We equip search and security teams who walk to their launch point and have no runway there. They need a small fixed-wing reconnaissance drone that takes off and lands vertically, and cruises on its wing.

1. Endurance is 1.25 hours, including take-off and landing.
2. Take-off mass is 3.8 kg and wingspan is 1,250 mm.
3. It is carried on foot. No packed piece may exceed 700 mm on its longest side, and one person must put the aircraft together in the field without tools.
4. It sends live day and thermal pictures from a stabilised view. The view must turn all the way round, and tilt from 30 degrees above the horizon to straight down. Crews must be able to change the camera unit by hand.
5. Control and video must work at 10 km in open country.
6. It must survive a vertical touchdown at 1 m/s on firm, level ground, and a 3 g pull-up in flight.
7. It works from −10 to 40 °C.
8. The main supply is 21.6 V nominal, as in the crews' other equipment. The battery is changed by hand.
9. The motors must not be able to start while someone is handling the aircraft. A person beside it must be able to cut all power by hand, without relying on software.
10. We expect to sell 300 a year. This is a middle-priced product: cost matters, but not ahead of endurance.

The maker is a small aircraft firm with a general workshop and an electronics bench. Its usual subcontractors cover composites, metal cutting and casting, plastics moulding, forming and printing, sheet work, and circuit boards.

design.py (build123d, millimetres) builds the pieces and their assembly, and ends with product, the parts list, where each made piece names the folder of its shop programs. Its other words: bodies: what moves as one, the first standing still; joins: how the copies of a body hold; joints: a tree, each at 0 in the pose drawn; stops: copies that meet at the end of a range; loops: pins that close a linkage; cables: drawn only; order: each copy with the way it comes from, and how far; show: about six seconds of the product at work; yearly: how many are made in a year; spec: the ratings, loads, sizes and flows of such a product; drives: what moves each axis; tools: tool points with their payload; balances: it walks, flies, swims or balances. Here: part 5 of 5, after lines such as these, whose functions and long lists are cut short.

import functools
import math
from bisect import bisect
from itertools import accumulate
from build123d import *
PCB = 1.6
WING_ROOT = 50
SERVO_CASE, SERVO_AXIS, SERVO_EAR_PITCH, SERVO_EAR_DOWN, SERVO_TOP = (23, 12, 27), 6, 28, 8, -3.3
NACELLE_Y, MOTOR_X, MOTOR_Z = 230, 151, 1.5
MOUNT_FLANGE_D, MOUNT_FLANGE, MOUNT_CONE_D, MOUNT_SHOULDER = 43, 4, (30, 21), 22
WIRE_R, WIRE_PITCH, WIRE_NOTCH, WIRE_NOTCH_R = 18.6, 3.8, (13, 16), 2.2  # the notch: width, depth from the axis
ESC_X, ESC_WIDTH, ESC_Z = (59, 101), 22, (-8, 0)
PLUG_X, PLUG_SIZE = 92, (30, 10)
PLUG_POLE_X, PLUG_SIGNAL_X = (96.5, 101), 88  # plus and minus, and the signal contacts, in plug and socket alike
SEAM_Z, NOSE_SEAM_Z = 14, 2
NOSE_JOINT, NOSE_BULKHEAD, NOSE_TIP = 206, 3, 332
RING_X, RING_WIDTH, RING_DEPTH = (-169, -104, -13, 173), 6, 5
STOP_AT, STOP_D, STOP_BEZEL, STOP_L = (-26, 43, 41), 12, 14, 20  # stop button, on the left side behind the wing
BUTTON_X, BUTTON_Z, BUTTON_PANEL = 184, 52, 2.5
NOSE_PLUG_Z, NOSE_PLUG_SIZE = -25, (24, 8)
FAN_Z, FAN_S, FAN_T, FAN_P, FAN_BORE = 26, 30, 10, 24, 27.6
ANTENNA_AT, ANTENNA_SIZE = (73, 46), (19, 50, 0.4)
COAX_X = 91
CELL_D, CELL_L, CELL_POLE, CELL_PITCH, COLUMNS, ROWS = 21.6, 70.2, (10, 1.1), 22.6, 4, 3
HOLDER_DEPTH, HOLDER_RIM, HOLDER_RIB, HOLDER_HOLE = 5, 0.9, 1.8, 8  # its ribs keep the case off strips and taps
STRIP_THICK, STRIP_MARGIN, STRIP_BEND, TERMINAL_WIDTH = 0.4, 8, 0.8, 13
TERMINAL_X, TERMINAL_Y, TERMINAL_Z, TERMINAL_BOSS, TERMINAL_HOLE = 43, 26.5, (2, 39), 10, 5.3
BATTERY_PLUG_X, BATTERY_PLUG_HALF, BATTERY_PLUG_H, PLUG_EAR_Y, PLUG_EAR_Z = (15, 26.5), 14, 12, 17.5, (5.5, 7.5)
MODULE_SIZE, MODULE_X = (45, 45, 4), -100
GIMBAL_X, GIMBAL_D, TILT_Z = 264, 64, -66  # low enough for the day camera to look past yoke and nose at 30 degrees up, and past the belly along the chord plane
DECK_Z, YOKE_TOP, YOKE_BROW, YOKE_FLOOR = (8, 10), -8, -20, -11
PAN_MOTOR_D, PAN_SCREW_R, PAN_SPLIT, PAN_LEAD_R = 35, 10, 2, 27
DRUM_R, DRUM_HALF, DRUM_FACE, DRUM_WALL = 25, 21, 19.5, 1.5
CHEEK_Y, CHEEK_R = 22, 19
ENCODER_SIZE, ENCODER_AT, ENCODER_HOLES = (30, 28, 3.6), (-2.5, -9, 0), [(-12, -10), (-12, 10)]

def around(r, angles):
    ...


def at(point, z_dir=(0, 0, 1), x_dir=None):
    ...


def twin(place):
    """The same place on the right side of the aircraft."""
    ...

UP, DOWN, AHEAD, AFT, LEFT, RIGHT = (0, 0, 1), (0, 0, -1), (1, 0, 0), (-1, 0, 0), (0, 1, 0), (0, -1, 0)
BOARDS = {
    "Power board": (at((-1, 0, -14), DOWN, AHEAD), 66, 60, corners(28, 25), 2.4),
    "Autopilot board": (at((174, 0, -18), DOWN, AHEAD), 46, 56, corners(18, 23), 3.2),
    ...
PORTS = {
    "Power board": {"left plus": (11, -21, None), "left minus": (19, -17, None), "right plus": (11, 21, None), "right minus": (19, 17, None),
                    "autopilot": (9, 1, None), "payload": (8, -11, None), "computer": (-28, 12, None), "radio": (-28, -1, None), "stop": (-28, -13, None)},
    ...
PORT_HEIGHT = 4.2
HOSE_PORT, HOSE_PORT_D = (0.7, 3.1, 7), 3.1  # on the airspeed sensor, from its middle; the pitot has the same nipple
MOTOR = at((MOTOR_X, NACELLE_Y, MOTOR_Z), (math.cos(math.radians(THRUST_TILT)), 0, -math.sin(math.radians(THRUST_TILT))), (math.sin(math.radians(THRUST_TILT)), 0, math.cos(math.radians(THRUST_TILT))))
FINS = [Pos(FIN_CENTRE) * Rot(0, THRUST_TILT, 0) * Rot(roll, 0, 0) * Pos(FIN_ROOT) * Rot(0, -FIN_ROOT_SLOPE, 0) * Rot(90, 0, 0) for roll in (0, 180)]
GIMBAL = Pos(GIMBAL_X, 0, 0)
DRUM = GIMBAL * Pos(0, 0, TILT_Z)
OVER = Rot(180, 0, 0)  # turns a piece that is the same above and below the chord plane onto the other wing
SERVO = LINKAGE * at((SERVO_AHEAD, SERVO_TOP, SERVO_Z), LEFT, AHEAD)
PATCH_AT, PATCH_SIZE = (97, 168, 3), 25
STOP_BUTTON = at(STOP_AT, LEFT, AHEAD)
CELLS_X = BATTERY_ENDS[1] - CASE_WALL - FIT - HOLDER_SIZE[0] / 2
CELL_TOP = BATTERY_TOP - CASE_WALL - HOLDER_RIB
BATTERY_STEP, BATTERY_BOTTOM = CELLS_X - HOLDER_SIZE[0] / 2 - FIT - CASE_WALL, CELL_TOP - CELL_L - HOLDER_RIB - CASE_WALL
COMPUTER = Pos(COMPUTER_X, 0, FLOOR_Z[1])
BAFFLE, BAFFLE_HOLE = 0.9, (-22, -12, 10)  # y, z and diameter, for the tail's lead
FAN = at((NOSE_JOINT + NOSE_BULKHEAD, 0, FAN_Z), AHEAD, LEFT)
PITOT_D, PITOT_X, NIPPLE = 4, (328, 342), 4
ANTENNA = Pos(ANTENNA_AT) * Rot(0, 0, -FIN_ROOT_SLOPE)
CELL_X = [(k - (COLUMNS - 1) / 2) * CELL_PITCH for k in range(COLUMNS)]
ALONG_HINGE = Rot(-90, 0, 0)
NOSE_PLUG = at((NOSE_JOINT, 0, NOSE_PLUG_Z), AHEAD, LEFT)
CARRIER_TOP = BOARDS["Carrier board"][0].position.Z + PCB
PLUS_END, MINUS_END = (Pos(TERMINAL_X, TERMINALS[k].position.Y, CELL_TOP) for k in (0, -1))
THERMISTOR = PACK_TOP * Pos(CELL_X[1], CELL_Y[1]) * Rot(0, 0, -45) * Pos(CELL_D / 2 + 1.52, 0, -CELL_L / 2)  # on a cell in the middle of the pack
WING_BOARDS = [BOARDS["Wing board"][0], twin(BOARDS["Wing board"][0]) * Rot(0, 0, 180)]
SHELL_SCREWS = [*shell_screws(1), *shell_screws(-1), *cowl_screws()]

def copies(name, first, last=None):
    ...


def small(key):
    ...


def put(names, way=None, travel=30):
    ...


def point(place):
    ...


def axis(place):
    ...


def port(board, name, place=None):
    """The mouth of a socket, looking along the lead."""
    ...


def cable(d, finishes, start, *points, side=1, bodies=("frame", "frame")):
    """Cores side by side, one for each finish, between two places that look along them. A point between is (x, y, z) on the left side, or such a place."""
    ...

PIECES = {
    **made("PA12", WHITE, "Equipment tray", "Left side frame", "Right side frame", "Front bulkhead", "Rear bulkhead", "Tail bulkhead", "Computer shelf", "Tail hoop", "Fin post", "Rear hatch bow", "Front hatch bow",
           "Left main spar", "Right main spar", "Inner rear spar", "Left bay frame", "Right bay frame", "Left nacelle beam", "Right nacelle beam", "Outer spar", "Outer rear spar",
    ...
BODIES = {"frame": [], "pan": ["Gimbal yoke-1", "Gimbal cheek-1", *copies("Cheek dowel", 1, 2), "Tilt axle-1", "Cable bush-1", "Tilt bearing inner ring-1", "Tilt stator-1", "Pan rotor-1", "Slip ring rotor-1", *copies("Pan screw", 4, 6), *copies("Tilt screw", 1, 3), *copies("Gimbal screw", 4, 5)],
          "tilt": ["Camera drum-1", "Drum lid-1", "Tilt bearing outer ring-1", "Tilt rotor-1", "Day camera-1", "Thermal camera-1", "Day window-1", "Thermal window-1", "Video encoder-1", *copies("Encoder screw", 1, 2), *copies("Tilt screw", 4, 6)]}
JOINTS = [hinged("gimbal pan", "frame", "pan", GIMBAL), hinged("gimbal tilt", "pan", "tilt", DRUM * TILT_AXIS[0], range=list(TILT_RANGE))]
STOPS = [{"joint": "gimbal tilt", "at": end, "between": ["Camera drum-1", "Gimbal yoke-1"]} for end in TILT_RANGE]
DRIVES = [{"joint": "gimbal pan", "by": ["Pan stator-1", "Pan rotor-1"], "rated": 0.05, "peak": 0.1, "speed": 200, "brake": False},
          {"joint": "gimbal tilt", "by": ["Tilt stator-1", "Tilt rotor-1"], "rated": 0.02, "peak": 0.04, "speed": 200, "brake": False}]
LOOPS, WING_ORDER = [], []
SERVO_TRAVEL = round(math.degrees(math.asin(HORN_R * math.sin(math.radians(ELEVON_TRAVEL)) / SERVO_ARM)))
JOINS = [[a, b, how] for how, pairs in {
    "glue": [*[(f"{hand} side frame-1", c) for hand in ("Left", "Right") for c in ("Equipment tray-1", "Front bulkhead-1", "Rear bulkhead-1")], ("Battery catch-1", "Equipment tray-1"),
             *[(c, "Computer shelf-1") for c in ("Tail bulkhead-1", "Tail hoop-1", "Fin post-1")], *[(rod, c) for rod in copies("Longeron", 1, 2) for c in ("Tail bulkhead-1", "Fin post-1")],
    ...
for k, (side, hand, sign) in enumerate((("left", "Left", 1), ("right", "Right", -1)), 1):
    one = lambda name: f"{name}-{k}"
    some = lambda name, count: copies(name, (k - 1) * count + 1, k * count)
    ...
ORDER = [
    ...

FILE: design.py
    put("Equipment tray-1"), put("Battery catch-1", UP), put("Left side frame-1", LEFT), put("Right side frame-1", RIGHT), put(copies("Magnet", 1, 4), UP),
    put("Spar bracket-1", DOWN, 60), put(copies("Bracket screw", 1, 4), AFT, 15), put("@front", AHEAD, 45), put("@rear", AFT),
    put(["Wing socket-1", "Wing dowel-1"], LEFT, 15), put(["Wing socket-2", "Wing dowel-2"], RIGHT, 15), put(["Nose socket-1", *copies("Nose dowel", 1, 2), *copies("Nose latch", 1, 2)], AHEAD, 40),
    {"put": ["@power"], "path": [[0, 0, -8.5], [-90, 0, 0]]}, put(small("Power board"), DOWN), put("@tail", AFT), put(copies("Tail screw", 1, 5), AHEAD, 12),
    put("Lower shell-1", DOWN, 70), put("Upper shell-1", UP, 70), put("Stop button-1", LEFT, 30),
    put("@nose", AHEAD, 40), *[put(f"Shell screw-{k}", axis(p), 12) for k, p in enumerate(SHELL_SCREWS, 1)],
    *[put(f"@fin {k}", axis(fin * ALONG_HINGE)) for k, fin in enumerate(FINS, 1)],
    put("@left wing", LEFT, 120), put("@right wing", RIGHT, 120), put(copies("Wing lock screw", 1, 2), DOWN, 20),
    put("@battery", UP, 90), put("@hatch", UP, 50),
    put(["@left propeller"], axis(MOTOR), 40), put(["@right propeller"], axis(MOTOR), 40), put(copies("Propeller nut", 1, 2), axis(MOTOR), 20), put(copies("Spinner", 1, 2), axis(MOTOR), 40),
    put(copies("Spinner screw", 1, 2), axis(MOTOR), 30),
]

RED, BLACK, GREY, BLUE = ["#b02018 rubber"], ["black rubber"], ["grey rubber"], ["#6f9fd8 rubber"]
PAIR, LOOM, BLUE_LOOM = RED + BLACK, RED + BLACK + GREY, BLUE * 3  # supply, return and the signal cores
FEED, PHASE, HOSE, CORE = 4, 3.5, 4, 1  # 12 AWG, 14 AWG, the pitot's silicone hose 4 x 2.5, 28 AWG and coaxial leads
BELLY_Z = -31  # the looms pass under the spar bracket and the battery's well
power, pilot, carrier, payload, gimbal, monitor = (functools.partial(port, f"{name} board") for name in ("Power", "Autopilot", "Carrier", "Payload", "Gimbal", "Battery"))
belly = lambda x, y, way=AHEAD, drop=0: at((x, y, BELLY_Z - drop), way)
nose_socket = lambda y: at((NOSE_JOINT - 8, y, NOSE_PLUG_Z - 2.5), AFT)
computer = lambda x, side: [COMPUTER * at((x, 0, 0), DOWN), COMPUTER * at((x, side * 7, -6.5), (0, side, 0)), COMPUTER * at((x, side * 26, -6.5), (0, side, 0))]  # out between its floor and the autopilot
radio = lambda x, y, way: at((MODULE_X + x, y, CARRIER_TOP + MODULE_SIZE[2] / 2), way)
tap_lane = lambda x, y: at((CELLS_X + x, y, CELL_TOP + HOLDER_RIB / 2), AFT)  # on the upper holder, between the strips
tap_shaft = lambda x, y: [at((CELLS_X + x, y, z), UP) for z in (CELL_TOP - CELL_L, CELL_TOP - 3)] + [tap_lane(x - 4, y)]  # up between four cells
to_monitor = lambda name, y, k: [at((BATTERY_STEP - 3, y, CELL_TOP + HOLDER_RIB / 2), AFT), (34, y, 49 - abs(k)), Pos(0, 0, k * CORE) * monitor(name)]
gimbal_way = lambda y, z, way: at((GIMBAL_X, y, z), way, AHEAD)
fin_way = lambda fin: [fin * at((COAX_X, -4, 0), LEFT), fin * at((COAX_X, 5, 0), LEFT), fin * ANTENNA * at((0, -ANTENNA_SIZE[1] / 2, 0), RIGHT)]

# Rails: 21.6 V (25.2 charged), 34 A in the hover and 90 A for seconds, from the 6S2P pack (216 Wh) by copper strips and bars through its 80 A fuse, its switch, its plug and the power board
#   to both speed controllers (limited to 45 A each, 12 AWG); 5 V 2 A twice, power board, each with its own fuse and converter: the first for the autopilot alone, the second as its spare and, behind a fuse, for height sensor and compass;
#   12 V 5 A, power board, with its own fuse and one for each branch: image computer, carrier board (5 V 2 A for the radio), payload board and gimbal motors;
#   8 V 5 A, each speed controller: its wing's servo and board; 5 V 2 A, payload board: fan; 5 V 2 A, gimbal board: cameras and video encoder; 3.3 V on each board that has a chip.
# Propeller motors: a speed controller each, three phase leads; throttle and telemetry from the autopilot through wing plug and wing board.
# Servos: pulses from the autopilot through wing plug and wing board. Satellite receiver: serial through the left wing board.
# Gimbal motors: two three-phase drivers on the gimbal board, commanded by a serial line from the autopilot; the pan lead carries phases and encoder, the slip ring those of the tilt motor, the gyro and the video.
# Fan: a transistor on the payload board. Airspeed: hose to the payload board, I2C to the autopilot. Height sensor and compass, 230 behind the nearest motor current: tail board, serial and I2C to the autopilot.
# Video: both cameras to the encoder in the drum, which sends both pictures and takes their commands on one Ethernet pair to the computer; Ethernet on to the radio.
# Cells: taps and thermistor to the battery board, which wakes when the pack is seated, and opens the battery switch on an empty, full or hot cell. In flight it warns first by I2C, and the autopilot lands.
# Stop: the stop button, 220 behind the propellers, holds the battery switch's input at ground, which cuts all with no processor. Out of the aircraft the switch is open, and the plug is dead.
# The arming button is an input of the autopilot, and also sets a latch on the autopilot board, 10 s after the press and with no processor; any power cut resets the latch.
#   The buffer of both throttle lines needs the latch and the autopilot to enable it; unarmed, or reset by its watchdog, the autopilot stops the controllers.
CABLES = [
    cable(CORE, RED, at((BATTERY_STEP + 6, PLUS_END.position.Y + 6, CELL_TOP + HOLDER_RIB / 2), AFT), *to_monitor("left taps", 5, -1.5)),
    cable(CORE, GREY, *tap_shaft(-CELL_PITCH, 9), *to_monitor("left taps", 9, -0.5)),
    cable(CORE, GREY, *tap_shaft(CELL_PITCH, 11.5), *to_monitor("left taps", 11.5, 1.5)),
    cable(CORE, GREY, tap_lane(CELL_X[0], 16), *to_monitor("left taps", 16, 0.5)),
    cable(CORE, GREY, *tap_shaft(-CELL_PITCH, -14.6), *to_monitor("right taps", -14.6, -1)),
    cable(CORE, GREY, tap_lane(CELL_X[2] - 6, -17), *to_monitor("right taps", -17, -2)),
    cable(CORE, BLACK, tap_lane(CELL_X[0] - 7, -21), *to_monitor("right taps", -21, 0)),
    cable(CORE, GREY * 2, THERMISTOR * Pos(0, 0, 6), at((CELLS_X, -12, CELL_TOP - 4), UP, LEFT), tap_lane(-5, -12), *to_monitor("right taps", -12, 1.5)),
    cable(CORE, LOOM, monitor("plug"), at((28, -5, 18), AHEAD), at((35, -3, 10), DOWN), at((BATTERY_PLUG_X[1], 0, 2), AHEAD)),
    cable(CORE, LOOM, monitor("switch"), at((TERMINAL_X - STRIP_THICK, 9, 18), AFT)),
    cable(CORE, LOOM, power("autopilot"), belly(19, 2), belly(45, 8), belly(148, 11), pilot("power")),
    cable(CORE, PAIR, power("payload"), belly(20, 11, drop=3), belly(45, 12, drop=3), belly(150, 15), belly(178, 9), nose_socket(7)),
    cable(CORE, PAIR, power("radio"), at((-38, 4, -28), AFT), at((-58, 12, -8), UP), at((-58, 12, 28), UP), carrier("power")),
    cable(CORE, PAIR, power("stop"), at((-33.3, 14, -24), AFT), at((-37.5, 15, -19), UP), at((-37.5, 15, 24), UP), STOP_BUTTON * Pos(0, 0, -STOP_L) * OVER),
    cable(CORE, PAIR, *computer(-4, -1), at((163, -32, -13), AFT), (148, -24, -28), belly(130, -13, AFT), belly(45, -12, AFT, 3), belly(-18, -12, AFT), power("computer")),
    cable(CORE, BLUE * 2, *computer(0, 1), at((163, 32, -13), AFT), (148, 22, -28), belly(125, 2, AFT, 3), belly(45, -3, AFT, 3), belly(-36, -6, AFT), at((-58, -3, -12), UP), at((-58, 0, 28), UP), carrier("computer")),
    cable(CORE, BLUE_LOOM, *computer(6.5, -1), COMPUTER * at((6.5, -32.5, -11.6), DOWN), pilot("computer")),
    cable(CORE, BLUE * 2, *computer(9, 1), COMPUTER * at((9, 32.5, -14), DOWN), belly(185, 22, RIGHT), (190, 5, -29.5), nose_socket(0)),
    cable(CORE, BLUE_LOOM, pilot("tail"), belly(148, -9, AFT), belly(45, -8, AFT), belly(0, -16, AFT, 2), (-42, -17, -28), at((RING_X[1], *BAFFLE_HOLE[:2]), AFT), (-169, -15, 4), (-200, -10, 16), port("Tail board", "autopilot")),
    cable(CORE, BLUE_LOOM, pilot("payload"), nose_socket(-7)),
    cable(CORE, LOOM, at((BUTTON_X, 0, BUTTON_Z - 12), DOWN), at((178, 0, 35), AFT), at((157, 0, 35), AFT), at((149.3, 0, 27), DOWN), at((149.3, 0, -23), DOWN), belly(154, 0, drop=-2.5), pilot("button")),
    cable(CORE, GREY, radio(-18, MODULE_SIZE[1] / 2, LEFT), at((-119, 30, 42), UP), at((-122, 22, 46.5), RIGHT), at((-126, 6, 46), RIGHT), *fin_way(FINS[0])),
    cable(CORE, GREY, radio(-MODULE_SIZE[0] / 2, -12, AFT), at((-151, -12, 38), AFT), at((-159, -12, 29), DOWN), (-148, -11, 4), (-131, -2, -12), *fin_way(FINS[1])),

    cable(CORE, LOOM, NOSE_PLUG * Pos(0, 0, 7), at((219, 0, NOSE_PLUG_Z), AHEAD), at((225.6, 0, -18.5), UP), payload("plug")),
    cable(CORE, PAIR, FAN * at((-FAN_S / 2, -8, 5), AFT), (219, -23, 14), at((224, -27, 7), DOWN), payload("fan")),
    cable(HOSE, GREY, at((PITOT_X[0] - NIPPLE, 0, NOSE_SEAM_Z), AFT), (312, -7.5, 3), (300, -16, 3), *[GIMBAL * at((*around(GIMBAL_D / 2 + 3.3, [a])[0], z), (*around(1, [a - 90])[0], 0)) for a, z in ((305, 1), (270, -1), (230, -3))],
          BOARDS["Payload board"][0] * Pos(PORTS["Payload board"]["hose"][:2]) * Pos(HOSE_PORT) * Pos(0, 0, PCB)),
    cable(CORE, LOOM, payload("gimbal"), at((226, 8, 8.5), UP), at((234, 9, 17.5), AHEAD), gimbal("payload")),
    cable(CORE, LOOM, gimbal("pan"), gimbal_way(PAN_LEAD_R, 10.5, DOWN), gimbal_way(PAN_MOTOR_D / 2, 4.5, LEFT)),
    cable(CORE, PAIR, gimbal_way(-6.5, 10.7, RIGHT), *[Pos(1, 0, 0) * gimbal_way(*p) for p in ((-23, 10.7, RIGHT), (-26.5, 14.2, UP), (-23, 17.7, LEFT))], gimbal("slip ring")),
    cable(CORE, PAIR + GREY, *[gimbal_way(*p) for p in ((1.2, YOKE_FLOOR, DOWN), (5, -14.6, LEFT), (20, -14.6, LEFT), (24, -18.6, DOWN), (24, TILT_Z + 13, DOWN), (CHEEK_Y, TILT_Z + 7.5, (0, 1, 1)))], bodies=("pan", "pan")),
    *[cable(CORE, cores, *[gimbal_way(*p) for p in ((-0.7 + k, YOKE_FLOOR, DOWN), (-5, -14.6 - k, RIGHT), (-24.2, -14.6 - k, RIGHT), (-28.1 + k, -18.5, DOWN), (-28.1 + k, TILT_Z + 3.9, DOWN), (-24.2, TILT_Z + k, LEFT),
                                                   (-16, TILT_Z + k, LEFT), (ENCODER_AT[1] - ENCODER_SIZE[2], TILT_Z + k, RIGHT))], bodies=("pan", "tilt"))
      for cores, k in ((PAIR, 0.5), (PAIR, -0.5), (GREY, -1.3))],  # supply, video, gyro
    *[cable(CORE, PAIR, DRUM * at((x - 4.5, ENCODER_AT[1], z), LEFT), DRUM * at((x, -4, z), AFT), bodies=("tilt", "tilt")) for x, z in ((DRUM_FACE - 31, 4), (DRUM_FACE - 27, -4))],
    cable(CORE, LOOM, port("Wing board", "navigation"), at((92, 106, -8), LEFT), port("Navigation board", "wing")),
    cable(CORE, GREY, port("Navigation board", "antenna"), at((104, 156, -1), LEFT), Pos(PATCH_AT) * at((7, -8, 0), DOWN)),
]
for side, name, board_place in zip((1, -1), ("left", "right"), WING_BOARDS):
    sided = (lambda place: place) if side > 0 else twin
    wing = lambda name: port("Wing board", name, board_place)
    socket_pin = lambda x: sided(at((x, WING_ROOT - 7, -PLUG_SIZE[1] / 2), DOWN))
    plug_pin = lambda x: sided(at((x, WING_ROOT + 8, 0), LEFT))
    esc_side = lambda x, z, way: sided(at((x, NACELLE_Y - ESC_WIDTH / 2, z), way))
    for pole, finish, y, k in (("plus", RED, 22, 0), ("minus", BLACK, 17.5, 1)):
        pad = power(f"{name} {pole}") * Pos(0, 0, -PORT_HEIGHT)
        CABLES += [cable(FEED, finish, pad, belly(pad.position.X + 15, side * y), belly(48, side * y), (63 + 6 * k, 30 - 2 * k, -31), (86 + 9 * k, 40, -25), socket_pin(PLUG_POLE_X[k]), side=side),
                   cable(FEED, finish, plug_pin(PLUG_POLE_X[k]), (104 + 4.5 * k, 80, 4), (110 + 4.5 * k, 104, -4), (109 + 4.5 * k, 150, -5), sided(at((104 + 4.5 * k, 193, -3), LEFT)), esc_side(74 + 7 * k, -5.5, (2, -1, 0)), side=side)]
    CABLES += [cable(CORE, BLUE_LOOM, pilot(name), (161, 36, -21), (145, 41.5, -19), sided(at((108, 38.5, -15), AFT)), sided(at((94, 38.5, -15), AFT)), socket_pin(PLUG_SIGNAL_X), side=side),
               cable(CORE, BLUE_LOOM, plug_pin(PLUG_SIGNAL_X), wing("plug")),
               cable(CORE, LOOM, wing("servo"), (86, 118, -4), sided(SERVO * at((-10, 0, -SERVO_CASE[2]), DOWN)), side=side),
               cable(CORE, LOOM, wing("controller"), (99, 118, -7), (104, 160, 0), sided(at((106, 193, 2.5), LEFT)), (88, 209, 1), esc_side(66, -2, (1, -1, 0)), side=side)]
    for k in (-1, 0, 1):
        lead = sided(MOTOR * Pos(k * WIRE_PITCH, WIRE_R))
        CABLES += [cable(PHASE, BLACK, esc_side(91 - 5 * k, -2.5, (2, -1, 0.4 * k + 0.3)), sided(at((115, NACELLE_Y - 18, 1.2 + k * WIRE_PITCH), AHEAD)), lead * Pos(0, 0, -MOUNT_FLANGE - 2), lead * at((0, 0, 3.2), DOWN))]

product = {
    "name": "Twin-motor tailsitter reconnaissance drone",
    "yearly": 300,
    "pieces": PIECES,
    "bodies": BODIES,
    "joins": JOINS,
    "joints": JOINTS,
    "stops": STOPS,
    "loops": LOOPS,
    "drives": DRIVES,
    "tools": [{"on": "Camera drum-1", "at": point(DRUM * Pos(DRUM_FACE, 0)), "payload_kg": 0}],  # its payload is the two cameras, which are among the pieces
    "balances": True,
    "cables": [core for lead in CABLES for core in lead],
    "order": ORDER,
    "show": [
        {"move": {"left propeller": -720, "right propeller": 720, "left servo": SERVO_TRAVEL, "right servo": -SERVO_TRAVEL, "gimbal tilt": -35}, "seconds": 1.5, "steady": True},
        {"move": {"left propeller": -1800, "right propeller": 1800, "left servo": -SERVO_TRAVEL, "right servo": SERVO_TRAVEL, "gimbal tilt": 85}, "seconds": 1.5, "steady": True},
        {"move": {"left propeller": -2880, "right propeller": 2880, "left servo": 25, "right servo": 25, "gimbal tilt": 35, "gimbal pan": -120}, "seconds": 1.5, "steady": True},
        {"move": {"left propeller": -3960, "right propeller": 3960, "left servo": -25, "right servo": -25, "gimbal pan": 90}, "seconds": 1.5, "steady": True},
        {"move": {"left propeller": -4680, "right propeller": 4680, "left servo": 0, "right servo": 0, "gimbal tilt": 0, "gimbal pan": 0}, "seconds": 1, "steady": True},
    ],
    "spec": {"size": [None, 1250, None], "grams": 3800, "volts": 21.6, "run_hours": 1.25},
}
